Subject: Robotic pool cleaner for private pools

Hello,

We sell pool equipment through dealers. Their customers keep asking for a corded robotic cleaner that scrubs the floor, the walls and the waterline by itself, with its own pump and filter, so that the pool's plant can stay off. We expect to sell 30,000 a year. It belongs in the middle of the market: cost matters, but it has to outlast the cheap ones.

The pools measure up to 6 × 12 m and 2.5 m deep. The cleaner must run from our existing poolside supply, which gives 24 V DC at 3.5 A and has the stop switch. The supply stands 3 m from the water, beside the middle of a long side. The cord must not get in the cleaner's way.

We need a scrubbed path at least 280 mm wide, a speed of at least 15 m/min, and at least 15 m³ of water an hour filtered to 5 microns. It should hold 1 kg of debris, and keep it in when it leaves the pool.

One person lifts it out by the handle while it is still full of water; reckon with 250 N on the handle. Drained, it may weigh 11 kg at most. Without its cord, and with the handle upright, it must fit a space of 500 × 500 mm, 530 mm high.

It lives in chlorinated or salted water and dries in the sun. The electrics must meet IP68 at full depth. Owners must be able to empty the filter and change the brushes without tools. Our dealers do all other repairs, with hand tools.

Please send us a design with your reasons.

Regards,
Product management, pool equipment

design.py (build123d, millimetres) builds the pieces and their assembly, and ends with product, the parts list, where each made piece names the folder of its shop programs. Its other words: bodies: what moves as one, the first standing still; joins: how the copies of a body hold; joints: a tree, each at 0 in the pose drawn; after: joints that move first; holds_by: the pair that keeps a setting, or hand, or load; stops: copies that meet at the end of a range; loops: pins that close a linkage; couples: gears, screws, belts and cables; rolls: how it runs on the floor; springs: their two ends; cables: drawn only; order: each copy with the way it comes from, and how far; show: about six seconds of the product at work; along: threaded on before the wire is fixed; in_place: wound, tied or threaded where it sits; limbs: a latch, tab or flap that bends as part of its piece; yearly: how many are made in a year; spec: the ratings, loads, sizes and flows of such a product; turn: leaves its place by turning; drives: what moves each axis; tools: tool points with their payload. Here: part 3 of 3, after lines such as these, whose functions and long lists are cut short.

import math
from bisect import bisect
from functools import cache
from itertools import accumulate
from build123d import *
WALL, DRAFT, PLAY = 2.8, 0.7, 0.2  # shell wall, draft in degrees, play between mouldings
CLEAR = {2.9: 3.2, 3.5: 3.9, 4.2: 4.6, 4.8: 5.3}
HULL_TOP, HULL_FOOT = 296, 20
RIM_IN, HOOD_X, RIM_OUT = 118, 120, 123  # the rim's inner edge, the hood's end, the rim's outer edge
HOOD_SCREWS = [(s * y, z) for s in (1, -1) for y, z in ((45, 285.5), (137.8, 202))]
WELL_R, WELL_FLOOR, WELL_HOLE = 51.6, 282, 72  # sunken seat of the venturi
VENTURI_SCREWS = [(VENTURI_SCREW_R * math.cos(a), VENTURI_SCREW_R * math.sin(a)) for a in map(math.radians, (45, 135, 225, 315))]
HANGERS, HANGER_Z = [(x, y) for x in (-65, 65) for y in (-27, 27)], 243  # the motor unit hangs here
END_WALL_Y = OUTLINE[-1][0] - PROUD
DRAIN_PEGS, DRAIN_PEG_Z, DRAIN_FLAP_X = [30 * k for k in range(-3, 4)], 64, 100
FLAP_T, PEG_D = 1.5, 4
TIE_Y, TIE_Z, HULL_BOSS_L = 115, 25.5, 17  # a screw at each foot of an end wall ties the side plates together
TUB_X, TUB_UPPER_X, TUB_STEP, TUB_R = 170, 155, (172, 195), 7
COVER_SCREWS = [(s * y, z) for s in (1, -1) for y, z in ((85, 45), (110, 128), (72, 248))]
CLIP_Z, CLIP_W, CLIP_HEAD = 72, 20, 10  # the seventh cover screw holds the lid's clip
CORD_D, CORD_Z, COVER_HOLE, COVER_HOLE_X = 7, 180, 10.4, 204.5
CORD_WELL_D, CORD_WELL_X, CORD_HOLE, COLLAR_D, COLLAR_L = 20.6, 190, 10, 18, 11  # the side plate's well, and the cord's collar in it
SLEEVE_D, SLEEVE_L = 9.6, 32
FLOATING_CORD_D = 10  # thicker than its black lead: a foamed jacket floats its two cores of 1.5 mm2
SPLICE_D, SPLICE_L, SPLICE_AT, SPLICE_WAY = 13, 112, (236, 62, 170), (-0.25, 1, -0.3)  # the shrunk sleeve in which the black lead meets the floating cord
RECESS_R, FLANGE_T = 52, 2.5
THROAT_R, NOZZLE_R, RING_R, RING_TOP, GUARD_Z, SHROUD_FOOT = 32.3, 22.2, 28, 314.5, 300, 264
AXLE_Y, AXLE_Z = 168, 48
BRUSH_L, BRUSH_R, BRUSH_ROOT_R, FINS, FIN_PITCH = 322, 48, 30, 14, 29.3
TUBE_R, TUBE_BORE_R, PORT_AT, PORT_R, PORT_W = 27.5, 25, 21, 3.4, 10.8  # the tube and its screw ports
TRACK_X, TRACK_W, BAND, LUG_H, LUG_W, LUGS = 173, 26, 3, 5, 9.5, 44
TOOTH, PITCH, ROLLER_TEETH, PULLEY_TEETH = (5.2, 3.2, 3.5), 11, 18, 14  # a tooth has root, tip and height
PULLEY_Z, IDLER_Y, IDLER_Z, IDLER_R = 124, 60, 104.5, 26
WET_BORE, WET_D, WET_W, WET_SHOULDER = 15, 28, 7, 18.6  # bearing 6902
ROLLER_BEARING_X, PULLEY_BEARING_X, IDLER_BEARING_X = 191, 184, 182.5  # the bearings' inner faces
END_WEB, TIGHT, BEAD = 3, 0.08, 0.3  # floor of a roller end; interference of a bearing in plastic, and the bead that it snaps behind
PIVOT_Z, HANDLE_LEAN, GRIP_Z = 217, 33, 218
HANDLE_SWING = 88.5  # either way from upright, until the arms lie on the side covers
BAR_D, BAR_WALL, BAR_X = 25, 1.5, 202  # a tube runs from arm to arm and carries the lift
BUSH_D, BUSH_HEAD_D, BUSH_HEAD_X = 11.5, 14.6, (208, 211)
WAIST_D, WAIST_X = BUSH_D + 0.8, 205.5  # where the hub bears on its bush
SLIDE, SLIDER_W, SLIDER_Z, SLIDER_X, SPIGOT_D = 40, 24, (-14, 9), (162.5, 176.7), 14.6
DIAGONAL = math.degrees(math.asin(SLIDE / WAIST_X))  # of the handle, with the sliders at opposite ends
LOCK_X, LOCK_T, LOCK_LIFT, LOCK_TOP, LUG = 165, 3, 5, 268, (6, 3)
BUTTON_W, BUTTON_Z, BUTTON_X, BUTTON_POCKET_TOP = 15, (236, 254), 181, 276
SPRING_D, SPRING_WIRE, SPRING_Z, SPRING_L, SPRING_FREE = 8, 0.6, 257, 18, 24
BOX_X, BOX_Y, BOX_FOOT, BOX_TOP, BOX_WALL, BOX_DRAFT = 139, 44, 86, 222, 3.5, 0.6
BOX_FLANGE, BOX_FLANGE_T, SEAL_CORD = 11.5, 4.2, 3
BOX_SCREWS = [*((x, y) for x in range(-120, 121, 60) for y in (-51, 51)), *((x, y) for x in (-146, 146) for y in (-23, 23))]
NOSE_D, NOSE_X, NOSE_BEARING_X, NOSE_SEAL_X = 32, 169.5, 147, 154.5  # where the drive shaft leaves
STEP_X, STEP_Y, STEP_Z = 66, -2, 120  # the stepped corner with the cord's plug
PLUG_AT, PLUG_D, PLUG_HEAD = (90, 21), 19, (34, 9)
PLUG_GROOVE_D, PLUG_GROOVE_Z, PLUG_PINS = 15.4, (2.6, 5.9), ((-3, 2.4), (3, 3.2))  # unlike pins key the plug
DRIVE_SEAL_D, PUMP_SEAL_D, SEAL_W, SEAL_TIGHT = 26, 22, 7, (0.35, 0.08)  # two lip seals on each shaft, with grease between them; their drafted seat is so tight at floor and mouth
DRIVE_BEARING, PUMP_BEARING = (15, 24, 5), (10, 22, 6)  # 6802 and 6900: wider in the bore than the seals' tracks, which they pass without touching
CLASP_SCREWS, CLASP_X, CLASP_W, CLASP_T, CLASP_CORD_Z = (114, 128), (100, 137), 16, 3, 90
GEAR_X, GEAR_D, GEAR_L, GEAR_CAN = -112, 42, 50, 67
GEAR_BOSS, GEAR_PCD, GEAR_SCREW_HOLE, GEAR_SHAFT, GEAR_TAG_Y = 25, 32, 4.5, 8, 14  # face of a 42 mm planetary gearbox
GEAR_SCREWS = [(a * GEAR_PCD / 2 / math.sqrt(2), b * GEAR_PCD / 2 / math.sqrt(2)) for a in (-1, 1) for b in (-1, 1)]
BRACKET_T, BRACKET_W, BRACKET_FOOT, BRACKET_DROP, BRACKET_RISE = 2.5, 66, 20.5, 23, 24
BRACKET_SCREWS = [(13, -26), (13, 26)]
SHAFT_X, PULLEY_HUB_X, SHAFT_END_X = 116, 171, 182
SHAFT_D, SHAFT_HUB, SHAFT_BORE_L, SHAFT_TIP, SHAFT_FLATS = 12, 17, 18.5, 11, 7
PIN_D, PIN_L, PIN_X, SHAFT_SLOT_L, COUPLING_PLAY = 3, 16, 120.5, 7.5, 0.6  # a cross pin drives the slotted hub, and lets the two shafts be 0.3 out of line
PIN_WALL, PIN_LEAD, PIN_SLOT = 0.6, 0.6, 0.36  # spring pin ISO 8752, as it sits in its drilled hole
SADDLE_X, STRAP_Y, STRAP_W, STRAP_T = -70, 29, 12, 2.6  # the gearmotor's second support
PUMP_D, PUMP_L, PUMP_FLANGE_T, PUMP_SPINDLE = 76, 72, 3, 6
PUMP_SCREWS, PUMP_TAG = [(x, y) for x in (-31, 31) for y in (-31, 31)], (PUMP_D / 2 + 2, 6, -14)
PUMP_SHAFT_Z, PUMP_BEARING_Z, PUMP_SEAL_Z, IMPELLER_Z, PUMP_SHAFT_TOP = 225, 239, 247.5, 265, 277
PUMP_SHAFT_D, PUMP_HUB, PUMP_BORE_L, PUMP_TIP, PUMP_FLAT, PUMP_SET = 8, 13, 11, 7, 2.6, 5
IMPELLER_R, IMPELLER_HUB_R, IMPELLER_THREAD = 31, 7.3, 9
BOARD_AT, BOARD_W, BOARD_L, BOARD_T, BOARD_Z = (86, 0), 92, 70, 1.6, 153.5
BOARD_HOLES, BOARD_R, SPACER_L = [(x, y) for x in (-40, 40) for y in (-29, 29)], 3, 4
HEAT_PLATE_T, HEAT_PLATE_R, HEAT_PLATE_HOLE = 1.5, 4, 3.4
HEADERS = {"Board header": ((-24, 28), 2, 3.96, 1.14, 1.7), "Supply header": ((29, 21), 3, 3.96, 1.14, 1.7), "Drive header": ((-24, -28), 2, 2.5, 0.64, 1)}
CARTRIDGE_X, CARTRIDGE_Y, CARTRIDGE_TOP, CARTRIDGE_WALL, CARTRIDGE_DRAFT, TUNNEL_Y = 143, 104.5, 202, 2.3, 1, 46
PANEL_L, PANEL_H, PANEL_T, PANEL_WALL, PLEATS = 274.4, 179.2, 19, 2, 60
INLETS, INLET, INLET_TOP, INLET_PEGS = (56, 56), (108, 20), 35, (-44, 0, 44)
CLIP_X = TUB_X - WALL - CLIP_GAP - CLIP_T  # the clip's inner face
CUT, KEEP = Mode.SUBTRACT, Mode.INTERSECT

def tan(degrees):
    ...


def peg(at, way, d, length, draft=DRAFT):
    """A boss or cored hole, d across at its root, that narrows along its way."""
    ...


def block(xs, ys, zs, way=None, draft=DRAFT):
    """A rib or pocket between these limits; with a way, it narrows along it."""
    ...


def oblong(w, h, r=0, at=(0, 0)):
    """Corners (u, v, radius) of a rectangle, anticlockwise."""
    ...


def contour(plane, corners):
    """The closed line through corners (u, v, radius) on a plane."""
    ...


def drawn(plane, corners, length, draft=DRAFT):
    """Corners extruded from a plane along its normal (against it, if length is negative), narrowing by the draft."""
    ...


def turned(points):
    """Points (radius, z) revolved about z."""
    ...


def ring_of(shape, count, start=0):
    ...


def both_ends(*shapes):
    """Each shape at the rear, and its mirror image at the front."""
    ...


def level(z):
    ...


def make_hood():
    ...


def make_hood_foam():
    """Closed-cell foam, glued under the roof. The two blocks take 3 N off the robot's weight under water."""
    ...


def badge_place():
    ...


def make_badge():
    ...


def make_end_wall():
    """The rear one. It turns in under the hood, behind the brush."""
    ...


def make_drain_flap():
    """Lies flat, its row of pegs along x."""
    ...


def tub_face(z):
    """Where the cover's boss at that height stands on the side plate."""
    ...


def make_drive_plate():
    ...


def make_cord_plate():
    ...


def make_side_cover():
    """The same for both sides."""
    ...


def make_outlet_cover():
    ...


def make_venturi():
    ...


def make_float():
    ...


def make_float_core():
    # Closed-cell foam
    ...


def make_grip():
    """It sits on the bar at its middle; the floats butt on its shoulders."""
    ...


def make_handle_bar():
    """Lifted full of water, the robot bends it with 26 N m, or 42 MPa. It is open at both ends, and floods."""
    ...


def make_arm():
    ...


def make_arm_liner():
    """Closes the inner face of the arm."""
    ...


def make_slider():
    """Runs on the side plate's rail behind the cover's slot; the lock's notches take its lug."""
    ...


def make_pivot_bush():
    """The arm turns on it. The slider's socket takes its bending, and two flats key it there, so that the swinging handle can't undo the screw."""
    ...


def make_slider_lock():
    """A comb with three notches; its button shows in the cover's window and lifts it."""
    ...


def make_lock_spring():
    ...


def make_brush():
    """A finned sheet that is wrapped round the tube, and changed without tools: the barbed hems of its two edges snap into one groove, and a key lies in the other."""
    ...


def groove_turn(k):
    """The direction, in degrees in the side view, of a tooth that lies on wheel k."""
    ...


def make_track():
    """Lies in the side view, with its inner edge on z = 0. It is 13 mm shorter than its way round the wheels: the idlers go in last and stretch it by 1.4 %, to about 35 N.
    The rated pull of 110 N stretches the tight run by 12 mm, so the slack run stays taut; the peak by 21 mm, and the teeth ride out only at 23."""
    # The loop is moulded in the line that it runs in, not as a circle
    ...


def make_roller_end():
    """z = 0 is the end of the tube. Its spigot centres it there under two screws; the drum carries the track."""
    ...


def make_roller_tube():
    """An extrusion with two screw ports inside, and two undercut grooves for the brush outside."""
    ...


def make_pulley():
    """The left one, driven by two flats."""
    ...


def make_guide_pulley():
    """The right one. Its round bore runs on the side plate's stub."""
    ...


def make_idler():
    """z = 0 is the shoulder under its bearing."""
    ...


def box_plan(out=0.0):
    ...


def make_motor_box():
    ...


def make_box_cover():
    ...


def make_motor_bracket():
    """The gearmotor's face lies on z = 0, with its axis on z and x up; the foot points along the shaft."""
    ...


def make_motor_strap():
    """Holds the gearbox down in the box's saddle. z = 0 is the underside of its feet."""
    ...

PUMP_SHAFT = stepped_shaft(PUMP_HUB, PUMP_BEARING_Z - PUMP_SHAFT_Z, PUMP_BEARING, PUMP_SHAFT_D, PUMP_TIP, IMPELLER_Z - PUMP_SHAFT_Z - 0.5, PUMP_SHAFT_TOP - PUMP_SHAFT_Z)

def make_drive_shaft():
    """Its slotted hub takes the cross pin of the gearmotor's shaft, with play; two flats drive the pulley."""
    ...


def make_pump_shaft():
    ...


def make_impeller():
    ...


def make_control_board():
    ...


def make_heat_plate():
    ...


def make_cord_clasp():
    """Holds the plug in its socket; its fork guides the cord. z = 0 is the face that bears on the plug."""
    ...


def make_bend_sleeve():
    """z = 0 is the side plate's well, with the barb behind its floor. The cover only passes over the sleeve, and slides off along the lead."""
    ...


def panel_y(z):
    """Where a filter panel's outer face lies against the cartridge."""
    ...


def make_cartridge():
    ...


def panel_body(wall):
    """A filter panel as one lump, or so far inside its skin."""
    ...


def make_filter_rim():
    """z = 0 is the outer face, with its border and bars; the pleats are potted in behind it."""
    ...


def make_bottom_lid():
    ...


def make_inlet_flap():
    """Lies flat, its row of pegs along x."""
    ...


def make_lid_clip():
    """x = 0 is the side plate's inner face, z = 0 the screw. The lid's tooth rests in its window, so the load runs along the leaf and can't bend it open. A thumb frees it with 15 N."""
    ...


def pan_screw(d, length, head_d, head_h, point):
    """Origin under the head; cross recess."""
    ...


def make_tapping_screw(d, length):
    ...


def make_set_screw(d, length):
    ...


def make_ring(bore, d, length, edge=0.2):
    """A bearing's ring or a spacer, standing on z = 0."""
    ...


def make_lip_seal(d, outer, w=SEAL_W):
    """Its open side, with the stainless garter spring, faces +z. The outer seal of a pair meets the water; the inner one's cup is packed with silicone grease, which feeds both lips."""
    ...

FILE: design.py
def make_box_seal():
    """An O-ring as it lies in the box's groove."""
    with BuildPart() as seal:
        with BuildSketch(Plane.XZ):
            with Locations((BOX_X, 0)):
                Circle(SEAL_CORD / 2)
        sweep(path=contour(level(0), box_plan()))
    return seal.part


def make_plug_seal():
    with BuildPart() as seal:
        Torus((15 + 2.5) / 2, 2.5 / 2)
    return seal.part


def make_gearbox():
    with BuildPart() as box:
        add([peg((0, 0, 0), "-Z", GEAR_D, GEAR_L, 0), peg((0, 0, 0), "+Z", GEAR_BOSS, 2.5, 0)])
        chamfer(box.edges().filter_by(lambda e: e.length > GEAR_D * 3), 0.4)
        add([turned([(GEAR_D / 2 - 0.4, z), (GEAR_D, z), (GEAR_D, z + 0.5), (GEAR_D / 2 - 0.4, z + 0.5)]) for z in (-9, 2 - GEAR_L)], mode=CUT)
        add([peg((0, 0, 2.5), "-Z", GEAR_SHAFT + 0.2, 10.5, 0), *(peg((x, y, 0), "-Z", 4, 8, 0) for x, y in GEAR_SCREWS)], mode=CUT)
    return box.part


def make_gear_motor():
    end = -GEAR_L - GEAR_CAN
    with BuildPart() as motor:
        add(peg((0, 0, end), "+Z", GEAR_D - 0.2, GEAR_CAN, 0))
        fillet(motor.edges().group_by(Axis.Z)[0], 1.2)
        add([peg((0, 0, end + 10), "+Z", GEAR_D, 40, 0), peg((0, 0, end), "-Z", 13, 2, 0)])  # flux ring, rear bearing
        add(both_ends(block((-1.9, 1.9), (GEAR_TAG_Y - 0.25, GEAR_TAG_Y + 0.25), (end - 6, end))))  # terminals
    return motor.part


def flatted_spindle(d, z0, z1, flat, flat_from):
    with BuildPart() as spindle:
        add(peg((0, 0, z0), "+Z", d, z1 - z0, 0))
        chamfer(spindle.edges().group_by(Axis.Z)[-1], 0.4)
        add(block((flat, d), (-d, d), (flat_from, z1)), mode=CUT)
    return spindle.part


def make_gear_spindle():
    with BuildPart() as spindle:
        add(peg((0, 0, -8), "+Z", GEAR_SHAFT, 30, 0))
        chamfer(spindle.edges().group_by(Axis.Z)[-1], 0.4)
        add(peg((-GEAR_SHAFT, 0, PIN_X + GEAR_X), "+X", PIN_D, 2 * GEAR_SHAFT, 0), mode=CUT)
    return spindle.part


def make_drive_pin():
    """Its slot lies in the line of the load."""
    with BuildPart() as pin:
        with Locations((0, 0, -PIN_L / 2)):
            Cylinder(PIN_D / 2, PIN_L)
            chamfer(pin.edges().filter_by(GeomType.CIRCLE), PIN_LEAD, PIN_WALL / 2)
            Cylinder(PIN_D / 2 - PIN_WALL, PIN_L, mode=CUT)
        with Locations((0, -PIN_D / 2, -PIN_L / 2)):
            Box(PIN_SLOT, PIN_D, PIN_L, mode=CUT)
    return pin.part

def make_pump_motor():
    """Its flange lies under z = 0."""
    x, y, z = PUMP_TAG
    with BuildPart() as motor:
        add(peg((0, 0, 0), "-Z", PUMP_D, PUMP_L + PUMP_FLANGE_T, 0))
        fillet(motor.edges().group_by(Axis.Z)[0], 4)
        add([drawn(level(0), oblong(PUMP_D + 0.4, PUMP_D + 0.4, 5), -PUMP_FLANGE_T, 0), peg((0, 0, 0), "+Z", 22.2, 2, 0)])
        add([turned([(PUMP_D / 2 - 0.5, at), (PUMP_D, at), (PUMP_D, at + 0.6), (PUMP_D / 2 - 0.5, at + 0.6)]) for at in (-22, -PUMP_L + 8)], mode=CUT)
        add(both_ends(block((x - 4, x + 2), (y - 2.4, y + 2.4), (z - 0.4, z + 0.4))))  # terminals
        add([peg((0, 0, 2), "-Z", PUMP_SPINDLE + 0.2, PUMP_L - 2, 0), *(peg((u, v, 0), "-Z", CLEAR[3.5], PUMP_FLANGE_T, 0) for u, v in PUMP_SCREWS)], mode=CUT)
    return motor.part


def make_pump_spindle():
    return flatted_spindle(PUMP_SPINDLE, 4 - PUMP_L, 13, 2.5, 4)


def make_cord_socket():
    """Two sealed pins. z = 0 is the face of its flange that bears in the box."""
    with BuildPart() as socket:
        add([peg((0, 0, 0), "-Z", 16, 2, 0), peg((0, 0, 0), "+Z", 12, 5, 0)])
        add([peg((0, y, -8), "+Z", d, 16, 0) for y, d in PLUG_PINS])
    return socket.part


def make_cord_plug():
    """Wired on the lead after its bare end has been fed in through the cover and the sleeve. z = 0 is its shoulder."""
    (d, high), r, groove = PLUG_HEAD, PLUG_D / 2, PLUG_GROOVE_D / 2
    with BuildPart() as plug:
        add(turned([(CORD_D / 2, -high), (d / 2 - 1, -high), (d / 2, 1 - high), (d / 2, 0), (r, 0), (r, PLUG_GROOVE_Z[0]), (groove, PLUG_GROOVE_Z[0]), (groove, PLUG_GROOVE_Z[1]), (r, PLUG_GROOVE_Z[1]),
                    (r, 8), (r - 0.8, 8.8), (0, 8.8), (0, -4), (CORD_D / 2, -4)]))
        pocket = turned([(7.5, -high), (13.5, -high), (13.5, -4), (7.5, -4)]).cut(*ring_of(block((0, d), (-1.2, 1.2), (-high, 0)), 6))
        add([pocket, *(peg((0, y, 9), "-Z", pin, 7, 0) for y, pin in PLUG_PINS)], mode=CUT)
    return plug.part


def make_cord_collar():
    """Crimped on the lead. Its rim, z = 0, passes a pull on the cord to the side plate; its cup grips the sleeve's barb."""
    r, cup = COLLAR_D / 2, CORD_HOLE / 2 + 0.4
    with BuildPart() as collar:
        add(turned([(CORD_D / 2, -COLLAR_L), (r - 3, -COLLAR_L), (r, 4 - COLLAR_L), (r, 0), (cup + 0.3, 0), (cup, -0.3), (cup, -4), (CORD_D / 2, -4)]))
    return collar.part


def make_supply_plug():
    """Moulded on the cord's other end, for the socket of the poolside supply."""
    r = FLOATING_CORD_D / 2
    with BuildPart() as plug:
        add(turned([(0, 6), (r, 6), (r, 0), (r + 2, 0), (r + 3.5, 22), (11, 28), (11, 44), (14, 44), (14, 60), (9, 60), (9, 68), (7.5, 68), (7.5, 56), (0, 56)]))
        add(ring_of(peg((15, 0, 44), "+Z", 4, 16, 0), 10), mode=CUT)
        add([peg((0, y, 56), "+Z", d, 10, 0) for y, d in PLUG_PINS])
    return plug.part


def header_pins(name, z0, z1):
    _, pins, pitch, side, _ = HEADERS[name]
    return [block((x - side / 2, x + side / 2), (-side / 2, side / 2), (z0, z1)) for x in (pitch * (k - (pins - 1) / 2) for k in range(pins))]


def make_header(name):
    """A JST header with its latch wall."""
    _, pins, pitch, *_ = HEADERS[name]
    half = max(pins * pitch / 2 - 0.06, 3.7)
    with BuildPart() as header:
        add([block((-half, half), (-3.6, 4.9), (0, 3.2)), block((1 - half, half - 1), (3.7, 4.9), (3.2, 9.4)), block((-2, 2), (4.9, 5.4), (7.8, 9.4))])
        add(header_pins(name, -3.2, 10.9))
    return header.part


def make_lead_plug(name):
    _, pins, pitch, *_ = HEADERS[name]
    half = pins * pitch / 2 - 0.06
    with BuildPart() as plug:
        add([block((-half, half), (-3.4, 3.6), (3.2, 16.5)), block((-2, 2), (3.6, 6.6), (10, 12)), block((-2, 2), (5.5, 6.6), (5, 15)), block((-2, 2), (5, 5.5), (6.2, 7.7))])
        add(header_pins(name, 3.2, 11.5), mode=CUT)
    return plug.part


def make_thermal_pad():
    with BuildPart() as pad:
        Box(34, 26, SPACER_L, align=(Align.CENTER, Align.CENTER, Align.MIN))
    return pad.part


def make_desiccant():
    with BuildPart() as bag:
        Box(40, 30, 8, align=(Align.CENTER, Align.CENTER, Align.MIN))
        fillet(bag.edges(), 3)
    return bag.part


def make_pleats():
    """Pleated polyester, in the coordinates of its rim."""
    long, high, t = PANEL_L - 2 * PANEL_WALL - 0.4, PANEL_H - 2 * PANEL_WALL - 0.4, 0.5
    folds = [-long / 2 + t + (long - 2 * t) * k / (2 * PLEATS) for k in range(2 * PLEATS + 1)]
    near, far = -PANEL_WALL, 0.2 - PANEL_T
    front = [p for k, x in enumerate(folds) for p in (((x - t, near), (x + t, near)) if k % 2 == 0 else ((x, far + 1.5),))]
    back = [p for k, x in enumerate(folds) for p in (((x, near - 1.5),) if k % 2 == 0 else ((x - t, far), (x + t, far)))]
    with BuildPart() as pleats:
        with BuildSketch(Plane.XZ):
            Polygon(*back, *front[::-1], align=None)
        extrude(amount=high / 2, both=True)
        add(panel_body(PANEL_WALL + 0.05), mode=KEEP)
    return pleats.part


# ---------------------------------------------------------------- places

def across(side, x, y, z, turn=0):
    """For a piece whose z points outward on that side (-1 left, 1 right); its x stands at that angle in the side view."""
    return Location(Plane((side * x, y, z), (0, math.cos(math.radians(turn)), math.sin(math.radians(turn))), (side, 0, 0)))


SIDES, HALF, OVER = (-1, 1), Rot(0, 0, 180), Rot(180, 0, 0)
PAIR = (HALF, Pos())  # left and right, or front and rear
PIVOT = Pos(0, 0, PIVOT_Z)
HANDLE = PIVOT * Rot(-HANDLE_LEAN, 0, 0)
GEARMOTOR = across(-1, -GEAR_X, 0, PULLEY_Z, 90)
BOARD = Pos(*BOARD_AT, BOARD_Z)
ROLLERS = [(-AXLE_Y, groove_turn(3) - 2 * 360 / ROLLER_TEETH), (AXLE_Y, groove_turn(2))]
IDLERS = [(side, y) for side in SIDES for y in (-IDLER_Y, IDLER_Y)]
WET_BEARINGS = [*(across(side, ROLLER_BEARING_X, y, AXLE_Z) for y, _ in ROLLERS for side in SIDES), *(across(side, PULLEY_BEARING_X, 0, PULLEY_Z) for side in SIDES),
                *(across(side, IDLER_BEARING_X, y, IDLER_Z) for side, y in IDLERS)]
PANEL = Pos(0, panel_y(HULL_FOOT), HULL_FOOT + 0.4) * Rot(CARTRIDGE_DRAFT, 0, 0) * Pos(0, 0, PANEL_H / 2) * Rot(-90, 0, 0)
DRAIN_FLAP = Pos(0, END_WALL_Y, DRAIN_PEG_Z) * Rot(-90, 0, 0)
INLET_FLAP = Pos(INLETS[0], INLETS[1] - INLET[1] / 2 - 7, INLET_TOP)
SPRING_X = (TUB_UPPER_X + LOCK_X) / 2
SUPPLY_PLUG_AT = (-20, 470, 14)
SPLICE_END = tuple(Vector(SPLICE_AT) + Vector(SPLICE_WAY).normalized() * SPLICE_L)
PLUGS = {"Board header": "Lead plug", "Supply header": "Supply lead plug", "Drive header": "Drive lead plug"}
PUMP_HEADER, SUPPLY_HEADER, DRIVE_HEADER = (BOARD * Pos(*at, BOARD_T) for at, *_ in HEADERS.values())

if __name__ == "__main__":
    end_wall, drain_flap, brush, tube, roller_end, track, idler = make_end_wall(), make_drain_flap(), make_brush(), make_roller_tube(), make_roller_end(), make_track(), make_idler()
    arm, liner, float_shell, float_core, slider, bush, lock, spring = make_arm(), make_arm_liner(), make_float(), make_float_core(), make_slider(), make_pivot_bush(), make_slider_lock(), make_lock_spring()
    rim, pleats, inlet_flap, clip, hood_foam = make_filter_rim(), make_pleats(), make_inlet_flap(), make_lid_clip(), make_hood_foam()
    drive_seal, pump_seal = make_lip_seal(SHAFT_D, DRIVE_SEAL_D), make_lip_seal(PUMP_SHAFT_D, PUMP_SEAL_D)
    wet_inner, wet_outer, spacer, gear_screw = make_ring(WET_BORE, 19.2, WET_W), make_ring(19.4, WET_D, WET_W), make_ring(3.2, 6, SPACER_L), pan_screw(4, 10, 8, 3.1, 0.48)
    short, medium, cover_screw, clip_screw, pivot_screw, board_screw = (make_tapping_screw(*size) for size in ((3.5, 13), (3.5, 16), (4.2, 19), (4.2, 38), (4.8, 50), (2.9, 19)))
    assembly = Compound(children=[
        make_hood(),  # Hood-1
        *[place * hood_foam for place in PAIR],  # Hood foam
        badge_place() * make_badge(),  # Badge-1
        *[place * end_wall for place in PAIR],  # End wall
        *[place * DRAIN_FLAP * drain_flap for place in PAIR],  # Drain flap
        HALF * make_drive_plate(),  # Drive side plate-1
        make_cord_plate(),  # Cord side plate-1
        *[across(side, RIM_OUT, y, z) * medium for side in SIDES for y, z in HOOD_SCREWS],  # Hood screw
        *[across(side, RIM_OUT, y, TIE_Z) * medium for side in SIDES for y in (TIE_Y, -TIE_Y)],  # Tie screw
        HALF * make_side_cover(),  # Drive side cover-1
        make_side_cover(),  # Cord side cover-1
        *[across(side, tub_face(z) - WALL, y, z) * OVER * cover_screw for side in SIDES for y, z in COVER_SCREWS],  # Cover screw
        make_outlet_cover(),  # Outlet cover-1
        make_venturi(),  # Venturi-1
        *[Pos(x, y, WELL_FLOOR + 2 * FLANGE_T) * medium for x, y in VENTURI_SCREWS],  # Outlet screw
        *[across(1, 0, y, AXLE_Z, turn) * brush for y, turn in ROLLERS],  # Brush
        *[across(1, 0, y, AXLE_Z, turn) * tube for y, turn in ROLLERS],  # Roller tube
        *[across(side, BRUSH_L / 2, y, AXLE_Z, turn) * roller_end for y, turn in ROLLERS for side in SIDES],  # Roller end
        *[across(side, BRUSH_L / 2, y, AXLE_Z, turn) * Pos(0, port, END_WEB) * medium for y, turn in ROLLERS for side in SIDES for port in (-PORT_AT, PORT_AT)],  # Roller screw
        *[place * across(1, TRACK_X, 0, 0) * track for place in PAIR],  # Track
        across(-1, PULLEY_HUB_X, 0, PULLEY_Z, 90) * make_pulley(),  # Pulley-1
        across(1, PULLEY_HUB_X, 0, PULLEY_Z, 90) * make_guide_pulley(),  # Guide pulley-1
        *[across(side, IDLER_BEARING_X, y, IDLER_Z) * idler for side, y in IDLERS],  # Idler
        *[place * wet_inner for place in WET_BEARINGS],  # Wet bearing inner ring
        *[place * wet_outer for place in WET_BEARINGS],  # Wet bearing outer ring
        make_motor_box(),  # Motor box-1
        make_box_cover(),  # Motor box cover-1
        Pos(0, 0, BOX_TOP - SEAL_CORD * 0.375) * make_box_seal(),  # Box O-ring-1
        *[Pos(x, y, BOX_TOP + BOX_WALL) * medium for x, y in BOX_SCREWS],  # Box screw
        *[Pos(x, y, HANGER_Z + WALL) * cover_screw for x, y in HANGERS],  # Hanger screw
        GEARMOTOR * make_gearbox(),  # Drive gearbox-1
        GEARMOTOR * make_gear_motor(),  # Drive motor-1
        GEARMOTOR * make_gear_spindle(),  # Gearbox shaft-1
        GEARMOTOR * make_motor_bracket(),  # Motor bracket-1
        *[GEARMOTOR * Pos(x, y, BRACKET_T) * gear_screw for x, y in GEAR_SCREWS],  # Gearbox screw
        *[Pos(GEAR_X - x, y, PULLEY_Z - BRACKET_DROP + BRACKET_T) * short for x, y in BRACKET_SCREWS],  # Bracket screw
        Pos(SADDLE_X, 0, PULLEY_Z - BRACKET_DROP) * make_motor_strap(),  # Motor strap-1
        *[Pos(SADDLE_X, y, PULLEY_Z - BRACKET_DROP + 3) * short for y in (-STRAP_Y, STRAP_Y)],  # Strap screw
        across(-1, SHAFT_X, 0, PULLEY_Z, 90) * make_drive_shaft(),  # Drive shaft-1
        Pos(-PIN_X, 0, PULLEY_Z + PIN_L / 2) * make_drive_pin(),  # Drive pin-1
        across(-1, NOSE_BEARING_X, 0, PULLEY_Z) * make_ring(DRIVE_BEARING[0], 17.9, DRIVE_BEARING[2]),  # Drive bearing inner ring-1
        across(-1, NOSE_BEARING_X, 0, PULLEY_Z) * make_ring(18.4, *DRIVE_BEARING[1:]),  # Drive bearing outer ring-1
        *[across(-1, NOSE_SEAL_X + k * SEAL_W, 0, PULLEY_Z) * drive_seal for k in range(2)],  # Drive shaft seal
        Pos(0, 0, BOX_TOP) * make_pump_motor(),  # Pump motor-1
        Pos(0, 0, BOX_TOP) * make_pump_spindle(),  # Pump motor rotor-1
        *[Pos(x, y, BOX_TOP - PUMP_FLANGE_T) * OVER * short for x, y in PUMP_SCREWS],  # Pump motor screw
        Pos(0, 0, PUMP_SHAFT_Z) * make_pump_shaft(),  # Pump shaft-1
        across(1, PUMP_HUB / 2, 0, PUMP_SHAFT_Z + PUMP_SET) * make_set_screw(3, 4),  # Pump set screw-1
        Pos(0, 0, PUMP_BEARING_Z) * make_ring(PUMP_BEARING[0], 13.8, PUMP_BEARING[2]),  # Pump bearing inner ring-1
        Pos(0, 0, PUMP_BEARING_Z) * make_ring(14.3, *PUMP_BEARING[1:]),  # Pump bearing outer ring-1
        *[Pos(0, 0, PUMP_SEAL_Z + k * SEAL_W) * pump_seal for k in range(2)],  # Pump shaft seal
        Pos(0, 0, IMPELLER_Z) * make_impeller(),  # Impeller-1
        Pos(0, 0, PUMP_SHAFT_TOP + 3) * pan_screw(3, 10, 5.6, 2.4, 0.36),  # Impeller screw-1
        BOARD * make_control_board(),  # Control board-1
        BOARD * Pos(0, 0, -SPACER_L - HEAT_PLATE_T) * make_heat_plate(),  # Heat plate-1
        BOARD * Pos(-14, 0, -SPACER_L) * make_thermal_pad(),  # Thermal pad-1
        *[BOARD * Pos(x, y, -SPACER_L) * spacer for x, y in BOARD_HOLES],  # Board spacer
        *[BOARD * Pos(x, y, BOARD_T) * board_screw for x, y in BOARD_HOLES],  # Board screw
        PUMP_HEADER * make_header("Board header"),  # Board header-1
        SUPPLY_HEADER * make_header("Supply header"),  # Supply header-1
        DRIVE_HEADER * make_header("Drive header"),  # Drive header-1
        PUMP_HEADER * make_lead_plug("Board header"),  # Lead plug-1
        SUPPLY_HEADER * make_lead_plug("Supply header"),  # Supply lead plug-1
        DRIVE_HEADER * make_lead_plug("Drive header"),  # Drive lead plug-1
        Pos(38, 0, BOX_FOOT + BOX_WALL) * make_desiccant(),  # Desiccant bag-1
        Pos(*PLUG_AT, STEP_Z + 11) * make_cord_socket(),  # Cord socket-1
        Pos(*PLUG_AT, STEP_Z + sum(PLUG_GROOVE_Z) / 2) * make_plug_seal(),  # Plug O-ring-1
        Pos(*PLUG_AT, STEP_Z) * make_cord_plug(),  # Cord plug-1
        Pos(0, PLUG_AT[1], STEP_Z - PLUG_HEAD[1]) * make_cord_clasp(),  # Cord clasp-1
        *[Pos(x, PLUG_AT[1], STEP_Z - PLUG_HEAD[1] - CLASP_T) * OVER * short for x in CLASP_SCREWS],  # Clasp screw
        across(1, CORD_WELL_X, 0, CORD_Z) * make_bend_sleeve(),  # Bend sleeve-1
        across(1, CORD_WELL_X - WALL, 0, CORD_Z) * make_cord_collar(),  # Cord collar-1
        Pos(SUPPLY_PLUG_AT) * Rot(0, -90, 0) * make_supply_plug(),  # Supply plug-1
        make_cartridge(),  # Filter cartridge-1
        *[place * PANEL * rim for place in PAIR],  # Filter rim
        *[place * PANEL * pleats for place in PAIR],  # Filter pleats
        make_bottom_lid(),  # Bottom lid-1
        *[place * INLET_FLAP * inlet_flap for place in PAIR],  # Inlet flap
        *[place * Pos(TUB_X - WALL, 0, CLIP_Z) * clip for place in PAIR],  # Lid clip
        *[across(side, CLIP_X, 0, CLIP_Z) * OVER * clip_screw for side in SIDES],  # Clip screw
        *[HANDLE * place * arm for place in PAIR],  # Handle arm
        *[HANDLE * place * liner for place in PAIR],  # Arm liner
        *[HANDLE * place * float_shell for place in PAIR],  # Float
        *[HANDLE * place * float_core for place in PAIR],  # Float core
        HANDLE * across(1, 0, 0, GRIP_Z) * make_grip(),  # Grip-1
        HANDLE * across(1, 0, 0, GRIP_Z) * make_handle_bar(),  # Handle bar-1
        *[PIVOT * place * slider for place in PAIR],  # Slider
        *[PIVOT * place * bush for place in PAIR],  # Pivot bush
        *[across(side, BUSH_HEAD_X[1], 0, PIVOT_Z) * pivot_screw for side in SIDES],  # Pivot screw
        *[place * lock for place in PAIR],  # Slider lock
        *[Pos(side * SPRING_X, 0, SPRING_Z) * spring for side in SIDES],  # Lock spring
    ])


# ---------------------------------------------------------------- product

BLACK, BLUE, PALE, GREY, WHITE, RUBBER = "#26272a plastic", "#3f63b0 plastic", "#d3cfd1 plastic", "#55565a plastic", "#ecebe6 plastic", "black rubber"
ACETAL, EPDM, A4, GLASS_FILLED = "acetal (POM)", "rubber EPDM", "stainless steel 316", "PBT-GF30"
UP, DOWN, LEFT, RIGHT, FRONT, REAR = [0, 0, 1], [0, 0, -1], [-1, 0, 0], [1, 0, 0], [0, -1, 0], [0, 1, 0]


def made(name, material, finish, **more):
    return {name: {"folder": name.lower().replace(" ", "_"), "material": material, "finish": finish, **more}}


def bought(name, what, finish=None, material=None, grams=None, **more):
    return {name: {"bought": what, **{k: v for k, v in (("finish", finish), ("material", material), ("grams", grams)) if v}, **more}}


def screws(name, what):
    return bought(name, what, "stainless steel", A4)


def tapped(d, pitch, start, end):
    return {"male": False, "d": d, "pitch": pitch, "from": list(start), "to": list(end)}


def copies(name, *numbers):
    return [f"{name}-{n}" for n in numbers]


def put(names, way, travel):
    return {"put": names, "from": way, "travel": travel}


def each_side(name, count, travel, inward=False):
    """One step for the left copies and one for the right."""
    return [put(copies(name, *range(1 + k * count, 1 + (k + 1) * count)), [-side if inward else side, 0, 0], travel) for k, side in enumerate(SIDES)]


def wet_bearing(n):
    return [f"Wet bearing inner ring-{n}", f"Wet bearing outer ring-{n}"]


def wheel(name, y, z, x=0):
    return {"name": name, "type": "hinge", "on": "frame", "moves": name, "at": [x, y, z], "axis": RIGHT}


def lead(finish, *points, d=2):
    return {"d": d, "finish": finish, "through": [["frame", list(at), list(way)] for at, way in points]}


def header_pin(name, pin):
    """Where a lead enters its plug on the board, at the first pin (-1) or the last (1)."""
    (x, y), pins, pitch, *_ = HEADERS[name]
    return BOARD_AT[0] + x + pin * pitch * (pins - 1) / 2, BOARD_AT[1] + y, BOARD_Z + BOARD_T + 16.5


def board_leads(pin, finish):
    """One pole's leads: from the cord's socket to the board, and from the board to each motor.
    The pump's are 220 mm long and lie in a loop, so that it is plugged in while the cover stands beside the box."""
    (x, y), motor_end = PLUG_AT, GEAR_X + GEAR_L + GEAR_CAN
    sx, sy, top = header_pin("Supply header", pin)
    dx, dy, _ = header_pin("Drive header", pin)
    px, py, _ = header_pin("Board header", pin)
    gap, loop = BOARD_L / 2 + 2.2, top + 26 - 2 * pin  # between board and box; the height of the pump's loop
    return [lead(finish, ((x, y - 3 * pin, STEP_Z + 19), (1, 0.3, 0.3)), ((sx - 6, gap - 5, STEP_Z + 21), (0.4, 1, 0.3)), ((sx - 4, gap, BOARD_Z - 3), UP), ((sx, gap + 1.3, top + 3), UP),
                 ((sx, sy + 8, top + 12), FRONT), ((sx, sy, top), DOWN)),
            lead(finish, ((dx, dy, top), UP), ((dx - 13, dy + 2 * pin, top + 12), LEFT), ((36, dy + 2 * pin, top - 12), DOWN), ((36, dy + 2 * pin, PULLEY_Z + 16), DOWN),
                 ((27, dy / 3 + 10 * pin, PULLEY_Z + 1), (-0.7 + 0.3 * pin, 1, -0.1)), ((motor_end + 6, GEAR_TAG_Y * pin, PULLEY_Z), LEFT)),
            lead(finish, ((px, py, top), UP), ((px + 16, py, loop), RIGHT), ((BOX_X - 32, py, loop), RIGHT), ((BOX_X - 12, 0, loop), FRONT), ((BOX_X - 32, -py, loop), LEFT),
                 ((PUMP_TAG[0] + 16, -PUMP_TAG[1] * pin, BOX_TOP + PUMP_TAG[2]), LEFT), ((PUMP_TAG[0] + 2, -PUMP_TAG[1] * pin, BOX_TOP + PUMP_TAG[2]), LEFT))]


CORD_BEND, COLLAR_END = 3 * CORD_D, CORD_WELL_X - WALL - COLLAR_L
IDLER_NAMES = ["left front idler", "left rear idler", "right front idler", "right rear idler"]
GEARMOTOR_NAME = "planetary gearbox motor 42 mm, 64:1, 24 V 20 W, 72 rpm, 2.7 N m, with cross-drilled shaft and thermal cut-out"
PUMP_MOTOR_NAME = "DC motor 76 mm, 24 V 60 W, 2800 rpm, 0.2 N m, with thermal cut-out"
WET_BEARING_NAME = "plastic ball bearing 6902, 15 x 28 x 7, acetal rings, glass balls"
SUCKING = {"front inlet flap": 45, "rear inlet flap": 45}
UNLOCKED = {"left lock": LOCK_LIFT, "right lock": LOCK_LIFT}

product = {
    "name": "Tracked robotic pool cleaner",
    "yearly": 30000,
    "pieces": {
        **made("Hood", "ASA", BLACK), **made("Hood foam", "foam", WHITE), **made("Badge", "PC", "#c9cbcf plastic"), **made("End wall", "ASA", BLACK), **made("Drain flap", EPDM, RUBBER),
        **made("Drive side plate", "ASA", BLUE), **made("Cord side plate", "ASA", BLUE), **made("Drive side cover", "ASA", PALE, folder="side_cover"), **made("Cord side cover", "ASA", PALE, folder="side_cover"),
        **made("Outlet cover", "ASA", BLACK), **made("Venturi", "ASA", BLACK),
        **made("Brush", "TPU", GREY), **made("Roller tube", "PVC", GREY), **made("Roller end", ACETAL, PALE), **made("Track", "TPU", PALE),
        **made("Pulley", ACETAL, WHITE), **made("Guide pulley", ACETAL, WHITE), **made("Idler", ACETAL, WHITE),
        **made("Motor box", GLASS_FILLED, BLACK), **made("Motor box cover", GLASS_FILLED, BLACK), **made("Motor bracket", "galvanised steel DX51D", "zinc steel"),
        **made("Motor strap", ACETAL, BLACK), **made("Drive shaft", A4, "stainless steel"),
        **made("Pump shaft", A4, "stainless steel", threads=[tapped(3, 0.5, (PUMP_HUB / 2, 0, PUMP_SET), (PUMP_SPINDLE / 2, 0, PUMP_SET)), tapped(3, 0.5, (0, 0, PUMP_SHAFT[-1][1]), (0, 0, PUMP_SHAFT[-1][1] - IMPELLER_THREAD))]),
        **made("Impeller", ACETAL, BLACK), **made("Control board", "FR4", "green plastic"), **made("Heat plate", "aluminium 5052-H32", "aluminium"),
        **made("Cord clasp", ACETAL, BLACK), **made("Bend sleeve", EPDM, RUBBER),
        **made("Filter cartridge", "ABS", WHITE), **made("Filter rim", "ABS", WHITE), **made("Bottom lid", "ABS", BLACK), **made("Inlet flap", EPDM, RUBBER), **made("Lid clip", ACETAL, WHITE),
        **made("Handle arm", "ASA", BLUE), **made("Arm liner", "ASA", BLUE), **made("Float", "ASA", BLUE), **made("Float core", "foam", WHITE), **made("Grip", "ASA", BLUE), **made("Handle bar", "aluminium 6063-T6", "aluminium"),
        **made("Slider", ACETAL, BLUE), **made("Pivot bush", ACETAL, BLUE), **made("Slider lock", ACETAL, BLUE), **made("Lock spring", A4, "stainless steel"),
        **screws("Hood screw", "TAPPING 3.5x16"), **screws("Cover screw", "TAPPING 4.2x19"), **screws("Outlet screw", "TAPPING 3.5x16"), **screws("Box screw", "TAPPING 3.5x16"),
        **screws("Hanger screw", "TAPPING 4.2x19"), **screws("Bracket screw", "TAPPING 3.5x13"), **screws("Pump motor screw", "TAPPING 3.5x13"), **screws("Board screw", "TAPPING 2.9x19"),
        **screws("Roller screw", "TAPPING 3.5x16"), **screws("Clasp screw", "TAPPING 3.5x13"), **screws("Clip screw", "TAPPING 4.2x38"), **screws("Pivot screw", "TAPPING 4.8x50"),
        **screws("Tie screw", "TAPPING 3.5x16"), **screws("Strap screw", "TAPPING 3.5x13"),
        **screws("Gearbox screw", "ISO7045 M4x10"), **screws("Impeller screw", "ISO7045 M3x10"), **screws("Pump set screw", "ISO4026 M3x4"),
        **bought("Drive pin", "slotted spring pin ISO 8752 3 x 16, heavy duty, 6.32 kN", "oiled spring steel", "spring steel", 0.528),
        **bought("Wet bearing inner ring", WET_BEARING_NAME, WHITE, ACETAL, 1.3), **bought("Wet bearing outer ring", WET_BEARING_NAME, WHITE, ACETAL, 3.2),
        **bought("Drive bearing inner ring", "BEARING 6802"), **bought("Drive bearing outer ring", "BEARING 6802"), **bought("Pump bearing inner ring", "BEARING 6900"), **bought("Pump bearing outer ring", "BEARING 6900"),
        **bought("Drive shaft seal", "rotary shaft seal 12 x 26 x 7, rubber-cased, nbr, stainless spring", RUBBER, "rubber NBR", 5.6),
        **bought("Pump shaft seal", "rotary shaft seal 8 x 22 x 7, rubber-cased, nbr, stainless spring", RUBBER, "rubber NBR", 4.6),
        **bought("Box O-ring", "O-ring 224 x 3, NBR 70", RUBBER, "rubber NBR", 6), **bought("Plug O-ring", "O-ring 15 x 2.5, NBR 70", RUBBER, "rubber NBR", 0.4),
        **bought("Drive gearbox", GEARMOTOR_NAME, "steel", "steel", 350, threads=[tapped(4, 0.7, (x, y, 0), (x, y, -8)) for x, y in GEAR_SCREWS]),
        **bought("Drive motor", GEARMOTOR_NAME, "zinc steel", "steel", 340), **bought("Gearbox shaft", GEARMOTOR_NAME, "steel", "steel", 12),
        **bought("Pump motor", PUMP_MOTOR_NAME, "zinc steel", "steel", 1450), **bought("Pump motor rotor", PUMP_MOTOR_NAME, "steel", "steel", 18),
        **bought("Thermal pad", "self-adhesive acrylic rubber gap pad 34 x 26 x 4, 3 W/mK", "#8fa3b8 plastic", "rubber", 7), **bought("Board spacer", "round spacer M3 x 4, bore 3.2, outside 6, nylon", WHITE, "PA6", 0.1),
        **bought("Board header", "JST VH header B2P-VH, 2 ways, 10 A", WHITE, "PA6", 0.6), **bought("Lead plug", "JST VH plug VHR-2N, 2 ways, 10 A", WHITE, "PA6", 0.8),
        **bought("Supply header", "JST VH header B3P-VH, 3 ways, 10 A", WHITE, "PA6", 0.8), **bought("Supply lead plug", "JST VH plug VHR-3N, 3 ways, 10 A", WHITE, "PA6", 1),
        **bought("Drive header", "JST XH header B2B-XH-A, 2 ways, 3 A", WHITE, "PA6", 0.4), **bought("Drive lead plug", "JST XH plug XHP-2, 2 ways, 3 A", WHITE, "PA6", 0.4),
        **bought("Desiccant bag", "silica gel sachet 5 g", WHITE, "fabric", 5),
        **bought("Cord socket", "sealed two-pin socket IP68, 24 V 10 A", BLACK, "PA6", 3), **bought("Cord plug", "sealed two-pin plug IP68, 24 V 10 A, with cable gland", WHITE, "PVC", 14),
        **bought("Cord collar", "crimp-on strain relief collar for 7 mm cord", WHITE, "PVC", 2), **bought("Supply plug", "two-pin cable plug IP67, 24 V 10 A, moulded on the floating cord", BLACK, "PA6", 25),
        **bought("Filter pleats", "pleated polyester filter medium, 5 micron, 0.33 m2", WHITE, "fabric", 60),
    },
    "bodies": {
        "frame": ["Hood-1"],
        "drive": ["Pulley-1", "Drive shaft-1", "Drive pin-1", "Gearbox shaft-1", "Drive bearing inner ring-1", "Wet bearing outer ring-5"],
        "guide pulley": ["Guide pulley-1", "Wet bearing outer ring-6"],
        **{name: [f"Brush-{n}", f"Roller tube-{n}", *copies("Roller end", 2 * n - 1, 2 * n), *copies("Wet bearing outer ring", 2 * n - 1, 2 * n), *copies("Roller screw", *range(4 * n - 3, 4 * n + 1))]
           for n, name in ((1, "front roller"), (2, "rear roller"))},
        **{name: [f"Idler-{n}", f"Wet bearing outer ring-{n + 6}"] for n, name in enumerate(IDLER_NAMES, 1)},
        "impeller": ["Impeller-1", "Impeller screw-1", "Pump shaft-1", "Pump set screw-1", "Pump motor rotor-1", "Pump bearing inner ring-1"],
        **{f"{side} slider": [f"Slider-{n}", f"Pivot bush-{n}", f"Pivot screw-{n}"] for n, side in ((1, "left"), (2, "right"))},
        **{f"{side} lock": [f"Slider lock-{n}"] for n, side in ((1, "left"), (2, "right"))},
        "handle": ["Grip-1", "Handle bar-1", *(copy for name in ("Handle arm", "Arm liner", "Float", "Float core") for copy in copies(name, 1, 2))],
    },

    "joins": [
        ["Badge-1", "Hood-1", "glue"], ["Bend sleeve-1", "Cord side plate-1", "snap"], ["Cord collar-1", "Bend sleeve-1", "press"],
        ["Cord socket-1", "Motor box-1", "glue"], ["Desiccant bag-1", "Motor box-1", "glue"], ["Thermal pad-1", "Heat plate-1", "glue"],
        ["Pump set screw-1", "Pump shaft-1", "glue"], ["Impeller screw-1", "Pump shaft-1", "glue"],  # thread lock
        ["Drive bearing outer ring-1", "Motor box-1", "press"], ["Drive pin-1", "Gearbox shaft-1", "press"], ["Drive bearing inner ring-1", "Drive shaft-1", "press"],
        ["Pump bearing outer ring-1", "Motor box cover-1", "glue"], ["Pump bearing inner ring-1", "Pump shaft-1", "press"],
        *([f"Wet bearing outer ring-{n}", holder, "snap"] for n, holder in enumerate([*copies("Roller end", 1, 2, 3, 4), "Pulley-1", "Guide pulley-1", *copies("Idler", 1, 2, 3, 4)], 1)),
        *(join for header, plug in PLUGS.items() for join in ([f"{header}-1", "Control board-1", "solder"], [f"{plug}-1", f"{header}-1", "snap"])),
        *(join for n in (1, 2) for join in (
            [f"Drive shaft seal-{n}", "Motor box-1", "press"], [f"Pump shaft seal-{n}", "Motor box cover-1", "press"],
            [f"Hood foam-{n}", "Hood-1", "glue"], [f"Drain flap-{n}", f"End wall-{n}", "snap"], [f"Inlet flap-{n}", "Bottom lid-1", "snap"], ["Bottom lid-1", f"Lid clip-{n}", "snap"],
            [f"Filter pleats-{n}", f"Filter rim-{n}", "glue"], [f"Float-{n}", "Grip-1", "weld"], [f"Handle arm-{n}", f"Float-{n}", "weld"], [f"Arm liner-{n}", f"Handle arm-{n}", "weld"])),
    ],
    "joints": [
        wheel("drive", 0, PULLEY_Z, -TRACK_X), wheel("guide pulley", 0, PULLEY_Z, TRACK_X), wheel("front roller", -AXLE_Y, AXLE_Z), wheel("rear roller", AXLE_Y, AXLE_Z),
        *(wheel(name, y, IDLER_Z, side * IDLER_BEARING_X) for name, (side, y) in zip(IDLER_NAMES, IDLERS)),
        {"name": "impeller", "type": "hinge", "on": "frame", "moves": "impeller", "at": [0, 0, IMPELLER_Z], "axis": UP},
        *(joint for n, side, name in ((1, -1, "left"), (2, 1, "right")) for joint in (
            {"name": f"{name} lock", "type": "slide", "on": "frame", "moves": f"{name} lock", "at": [side * LOCK_X, 0, BUTTON_Z[0]], "axis": UP, "range": [0, LOCK_LIFT]},
            {"name": f"{name} slider", "type": "slide", "on": "frame", "moves": f"{name} slider", "at": [side * SLIDER_X[1], 0, PIVOT_Z], "axis": REAR, "range": [-SLIDE, SLIDE],
             "after": UNLOCKED, "holds_by": [f"Slider lock-{n}", f"Slider-{n}"]})),
        {"name": "handle", "type": "ball", "on": "left slider", "moves": "handle", "at": [-WAIST_X, 0, PIVOT_Z], "axis": RIGHT, "holds_by": "posed",
         "range": {"tilt": [-DIAGONAL, DIAGONAL], "lean": [-DIAGONAL, DIAGONAL], "turn": [HANDLE_LEAN - HANDLE_SWING, HANDLE_LEAN + HANDLE_SWING]}},
    ],
    "loops": [{"between": ["right slider", "handle"], "type": "slot", "at": [WAIST_X, 0, PIVOT_Z], "axis": UP, "along": RIGHT}],
    "stops": [
        *({"joint": "handle.turn", "at": HANDLE_LEAN + way * HANDLE_SWING, "between": ["Handle arm-1", "Drive side cover-1"]} for way in (-1, 1)),
        *(stop for n, side, part in ((1, "left", "Drive"), (2, "right", "Cord")) for stop in (
            *({"joint": f"{side} slider", "at": at, "between": [f"Slider-{n}", f"{part} side plate-1"]} for at in (-SLIDE, SLIDE)),
            *({"joint": f"{side} lock", "at": at, "between": [f"Slider lock-{n}", f"{part} side cover-1"]} for at in (0, LOCK_LIFT)))),
    ],
    "limbs": [limb for n, end, side in ((1, "front", -1), (2, "rear", 1)) for limb in (
        {"name": f"{end} inlet flap", "of": f"Inlet flap-{n}", "box": [[-70, PEG_D, -1], [70, 45, 3]], "range": [0, 45],
         "at": [side * INLETS[0], side * (INLET_FLAP.position.Y + PEG_D), INLET_TOP + FLAP_T], "axis": [side, 0, 0]},
        {"name": f"{end} drain flap", "of": f"Drain flap-{n}", "box": [[-120, PEG_D, -1], [120, 45, 3]], "range": [0, 10],
         "at": [0, side * (END_WALL_Y + FLAP_T), DRAIN_PEG_Z - PEG_D], "axis": [side, 0, 0]})],
    "springs": [{"copy": f"Lock spring-{n}", "from": [f"{name} lock", [side * SPRING_X, 0, SPRING_Z]], "to": ["frame", [side * SPRING_X, 0, SPRING_Z + SPRING_L]]} for n, side, name in ((1, -1, "left"), (2, 1, "right"))],
    "couples": [
        {"follows": "front roller", "drive": "drive", "between": ["Roller end-1", "Pulley-1"], "belt": "Track-1"},
        {"follows": "rear roller", "drive": "drive", "between": ["Roller end-3", "Pulley-1"], "belt": "Track-1"},
        {"follows": "guide pulley", "drive": "front roller", "between": ["Guide pulley-1", "Roller end-2"], "belt": "Track-2"},
        *({"follows": name, "drive": joint, "between": [f"Idler-{n}", drum], "belt": f"Track-{(n + 1) // 2}", "crossed": True}
          for n, name, joint, drum in zip(range(1, 5), IDLER_NAMES, ("drive", "drive", "front roller", "rear roller"), ("Pulley-1", "Pulley-1", "Roller end-2", "Roller end-4"))),
    ],
    # 72 rpm through 14 and 18 teeth turn the brushes at 56 rpm: 16.9 m/min
    "rolls": {"along": FRONT, "wheels": [["front roller", "Brush-1"], ["rear roller", "Brush-2"]], "driven_by": "front roller"},
    "drives": [{"joint": "drive", "by": ["Drive gearbox-1", "Gearbox shaft-1"], "rated": 2.7, "peak": 4.6, "speed": 432},
               {"joint": "impeller", "by": ["Pump motor-1", "Pump motor rotor-1"], "rated": 0.2, "peak": 0.22, "speed": 16800}],
    "tools": [{"on": "Bottom lid-1", "at": [0, 0, INLET_TOP], "payload_kg": 1}],  # the debris in the cartridge
    # Rails: 24 V 3.5 A from the poolside supply through the cord, its plug and socket, header J1, the fuse and a transistor against reversed leads; 5 V 20 mA from the board's regulator.
    # Drive motor: H-bridge DRV8870 with a shunt, 0.6 A running, limited to 2.5 A, header J2, two leads. Pump motor: low-side transistor with flyback diode, shunt and amplifier INA180A2, 2.7 A, started softly to 3.3 A at most, header J3, two leads.
    # The controller reads both shunts, and eases the pump to keep the sum within the supply's. The supply limits a short; the fuse guards against a wrong supply, and each motor's own cut-out against a jam.
    # Sensors: two tilt switches and both shunts lie on the board. Stop: the supply's switch cuts both drives.
    "cables": [
        lead(RUBBER, ((*PLUG_AT, STEP_Z - 4), DOWN), ((*PLUG_AT, STEP_Z - PLUG_HEAD[1]), DOWN), ((PLUG_AT[0] + CORD_BEND, PLUG_AT[1], CLASP_CORD_Z), RIGHT), ((CLASP_X[1], PLUG_AT[1], CLASP_CORD_Z), RIGHT),
             ((CLASP_X[1] + CORD_BEND, PLUG_AT[1], CLASP_CORD_Z + CORD_BEND), UP), ((COLLAR_END - CORD_BEND, 0, CORD_Z - CORD_BEND), UP), ((COLLAR_END, 0, CORD_Z), RIGHT), ((CORD_WELL_X + SLEEVE_L, 0, CORD_Z), RIGHT),
             ((CORD_WELL_X + SLEEVE_L + CORD_BEND, CORD_BEND, CORD_Z), (0, 1, -0.1)), (SPLICE_AT, SPLICE_WAY), d=CORD_D),
        lead(RUBBER, (SPLICE_AT, SPLICE_WAY), (SPLICE_END, SPLICE_WAY), d=SPLICE_D),
        lead("#cfd0cc plastic", (SPLICE_END, SPLICE_WAY), ((160, 330, 50), (-0.4, 1, -0.5)),
             ((50, SUPPLY_PLUG_AT[1] - 5, SUPPLY_PLUG_AT[2]), (-1, 0.2, 0)), ((SUPPLY_PLUG_AT[0] - 6, *SUPPLY_PLUG_AT[1:]), LEFT), d=FLOATING_CORD_D),
        *board_leads(-1, "red plastic"), *board_leads(1, "black plastic"),
    ],
    "order": [
        {"group": "gearmotor", "steps": [{"put": ["Drive gearbox-1", "Drive motor-1", "Gearbox shaft-1"]}, put(["Drive pin-1"], UP, 25), put(["Motor bracket-1"], LEFT, 30), put(copies("Gearbox screw", 1, 2, 3, 4), LEFT, 30)]},
        # Each bearing is pressed on its shaft first, and goes into its seat by the outer ring; the seals come last, from the wet side
        *({"group": f"{name.lower()} shaft", "steps": [{"put": [f"{name} shaft-1"]}, put([f"{name} bearing inner ring-1", f"{name} bearing outer ring-1"], way, 45)]} for name, way in (("Drive", LEFT), ("Pump", UP))),
        {"group": "pump motor", "steps": [{"put": ["Pump motor-1", "Pump motor rotor-1"]}, put(["@pump shaft"], UP, 20), put(["Pump set screw-1"], RIGHT, 35)]},
        {"group": "pump", "steps": [{"put": ["Motor box cover-1"]}, put(["@pump motor"], DOWN, 60), put(copies("Pump motor screw", 1, 2, 3, 4), DOWN, 90),
                                    *(put([seal], UP, 35) for seal in copies("Pump shaft seal", 1, 2)), put(["Impeller-1"], UP, 20), put(["Impeller screw-1"], UP, 20)]},
        {"group": "board", "steps": [{"put": ["Control board-1"]}, put([f"{header}-1" for header in PLUGS], UP, 10)]},
        {"group": "motor unit", "steps": [
            {"put": ["Motor box-1"]}, put(["@drive shaft"], LEFT, 60), *(put([seal], LEFT, 35) for seal in copies("Drive shaft seal", 1, 2)), put(["Cord socket-1"], DOWN, 55),
            {"put": ["@gearmotor"], "path": [[22, 0, 0], [0, 0, 130]]}, put(copies("Bracket screw", 1, 2), UP, 140), put(["Motor strap-1"], UP, 130), put(copies("Strap screw", 1, 2), UP, 140), put(["Desiccant bag-1"], UP, 140),
            put(["Heat plate-1"], UP, 80), put(["Thermal pad-1", *copies("Board spacer", 1, 2, 3, 4)], UP, 80), put(["@board"], UP, 80), put(copies("Board screw", 1, 2, 3, 4), UP, 90),
            put([f"{plug}-1" for plug in PLUGS.values()], UP, 70), put(["Box O-ring-1"], UP, 10), put(["@pump"], UP, 85), put(copies("Box screw", *range(1, len(BOX_SCREWS) + 1)), UP, 75)]},
        {"group": "plug", "steps": [{"put": ["Cord plug-1"]}, put(["Plug O-ring-1"], UP, 15)]},
        *({"group": f"end {n}", "steps": [{"put": [f"End wall-{n}"]}, put([f"Drain flap-{n}"], way, 30)]} for n, way in ((1, FRONT), (2, REAR))),
        *({"group": f"{name.lower()} {n}", "steps": [{"put": [f"{name}-{n}"]}, put(wet_bearing(first + n), [side, 0, 0], 25)]}
          for name, first, sides in (("Roller end", 0, SIDES * 2), ("Pulley", 4, SIDES[:1]), ("Guide pulley", 5, SIDES[1:]), ("Idler", 6, [side for side, _ in IDLERS])) for n, side in enumerate(sides, 1)),
        *({"group": f"roller {n}", "steps": [{"put": [f"Roller tube-{n}"]}, put([f"@roller end {2 * n - 1}"], LEFT, 25), put([f"@roller end {2 * n}"], RIGHT, 25),
                                            put(copies("Roller screw", 4 * n - 3, 4 * n - 2), LEFT, 55), put(copies("Roller screw", 4 * n - 1, 4 * n), RIGHT, 55), {"put": [f"Brush-{n}"], "in_place": "wound"}]} for n in (1, 2)),
        *({"group": f"panel {n}", "steps": [{"put": [f"Filter rim-{n}"]}, put([f"Filter pleats-{n}"], [0, -side, -tan(CARTRIDGE_DRAFT)], 25)]} for n, side in enumerate(SIDES, 1)),
        {"group": "cartridge", "steps": [{"put": ["Filter cartridge-1"]}, *(put([f"@panel {n}"], [0, side * tan(CARTRIDGE_DRAFT), -1], PANEL_H + 5) for n, side in enumerate(SIDES, 1))]},
        {"group": "lid", "steps": [{"put": ["Bottom lid-1"]}, put(copies("Inlet flap", 1, 2), UP, 15)]},
        {"group": "handle", "steps": [{"put": ["Grip-1"]}, *each_side("Float", 1, 15), *each_side("Float core", 1, 125), put(["Handle bar-1"], RIGHT, 2 * BAR_X), *each_side("Handle arm", 1, 30),
                                      *each_side("Arm liner", 1, 40, inward=True)]},
        {"put": ["Hood-1"]}, put(["Badge-1"], [0, -0.83, 0.56], 10), put(copies("Hood foam", 1, 2), DOWN, 170), put(["@motor unit"], DOWN, 160), put(copies("Hanger screw", 1, 2, 3, 4), UP, 70),
        put(["Venturi-1"], UP, 40), put(["Outlet cover-1"], UP, 35), put(copies("Outlet screw", 1, 2, 3, 4), UP, 45),
        put(["Drive side plate-1"], LEFT, 70), put(["@end 1"], RIGHT, 280), put(["@end 2"], RIGHT, 280), put(["Cord side plate-1"], RIGHT, 40), *each_side("Hood screw", 4, 80), *each_side("Tie screw", 2, 80),
        *each_side("Slider", 1, 30), *each_side("Lock spring", 1, 30), *each_side("Slider lock", 1, 30),
        # The rollers lie in a fixture, and then in the stretched tracks, until the covers' posts carry them
        put(["@pulley 1"], LEFT, 25), put(["@guide pulley 1"], RIGHT, 25), put(["@roller 1"], FRONT, 60), put(["@roller 2"], REAR, 60), *each_side("Track", 1, 35),
        *(put([f"@idler {n}"], [side, 0, 0], 40) for n, (side, _) in enumerate(IDLERS, 1)),
        put(["Bend sleeve-1"], RIGHT, 30), put(["Drive side cover-1"], LEFT, 85), put(["Cord side cover-1"], RIGHT, 85),
        *({"put": copies("Cover screw", *range(first, first + 3)), "path": [[-70 * side, 0, 0], [0, -10 * end, 0], [0, 0, -270]]} for first, side, end in ((1, -1, 1), (4, -1, -1), (7, 1, 1), (10, 1, -1))),
        *({"put": [f"{name}-{n}"], "path": [[-44 * side, 0, 0], [0, 0, -95]]} for name in ("Lid clip", "Clip screw") for n, side in enumerate(SIDES, 1)),
        {"put": ["Cord collar-1"], "path": [[-33, 0, 0], [0, 32, 0], [0, 0, -200]]}, put(["@plug"], DOWN, 140), put(["Cord clasp-1"], DOWN, 120), put(copies("Clasp screw", 1, 2), DOWN, 130),
        put(["@cartridge"], DOWN, 210), put(["@lid"], DOWN, 50),
        put(["@handle"], UP, 120), *each_side("Pivot bush", 1, 50), *each_side("Pivot screw", 1, 60), put(["Supply plug-1"], UP, 30),
    ],
    "show": [{"move": {"handle.turn": HANDLE_LEAN, "impeller": 720, **SUCKING}, "seconds": 1}, {"move": {"drive": 720, "impeller": 2880}, "seconds": 1.7, "steady": True},
             {"move": {"drive": 0, "impeller": 5040, "handle.turn": HANDLE_LEAN + 60}, "seconds": 1.7, "steady": True},
             {"move": UNLOCKED, "seconds": 0.3}, {"move": {"left slider": SLIDE, "right slider": -SLIDE, "handle.turn": HANDLE_LEAN}, "seconds": 0.8}, {"move": {"left lock": 0, "right lock": 0}, "seconds": 0.3}],
    # The poolside supply and all but the first metre of the 16.8 m cord are left out
    # The impeller gives 285 L/min against 7 kPa for 0.16 N m; with seals and bearing the motor gives 0.18. Its jet presses the robot on the wall with 14 N.
    # Hull, covers, cartridge, rollers and handle all flood through their vents. Without the foam under its hood the robot then displaces 9.3 litres at 9.7 kg, and sinks with about 4 N; the foam takes off 3.
    "spec": {"grams": 9500, "volts": 24, "watts": 84, "ip": 68,
             "loads": [{"on": "Grip-1", "newtons": 250, "way": UP}, {"on": "Bottom lid-1", "newtons": 190, "way": DOWN}],  # lifted out full of water
             "flows": [{"of": "water", "in": [*INLETS, HULL_FOOT + 5], "out": [0, 19, RING_TOP - 4], "open": SUCKING}]},
}
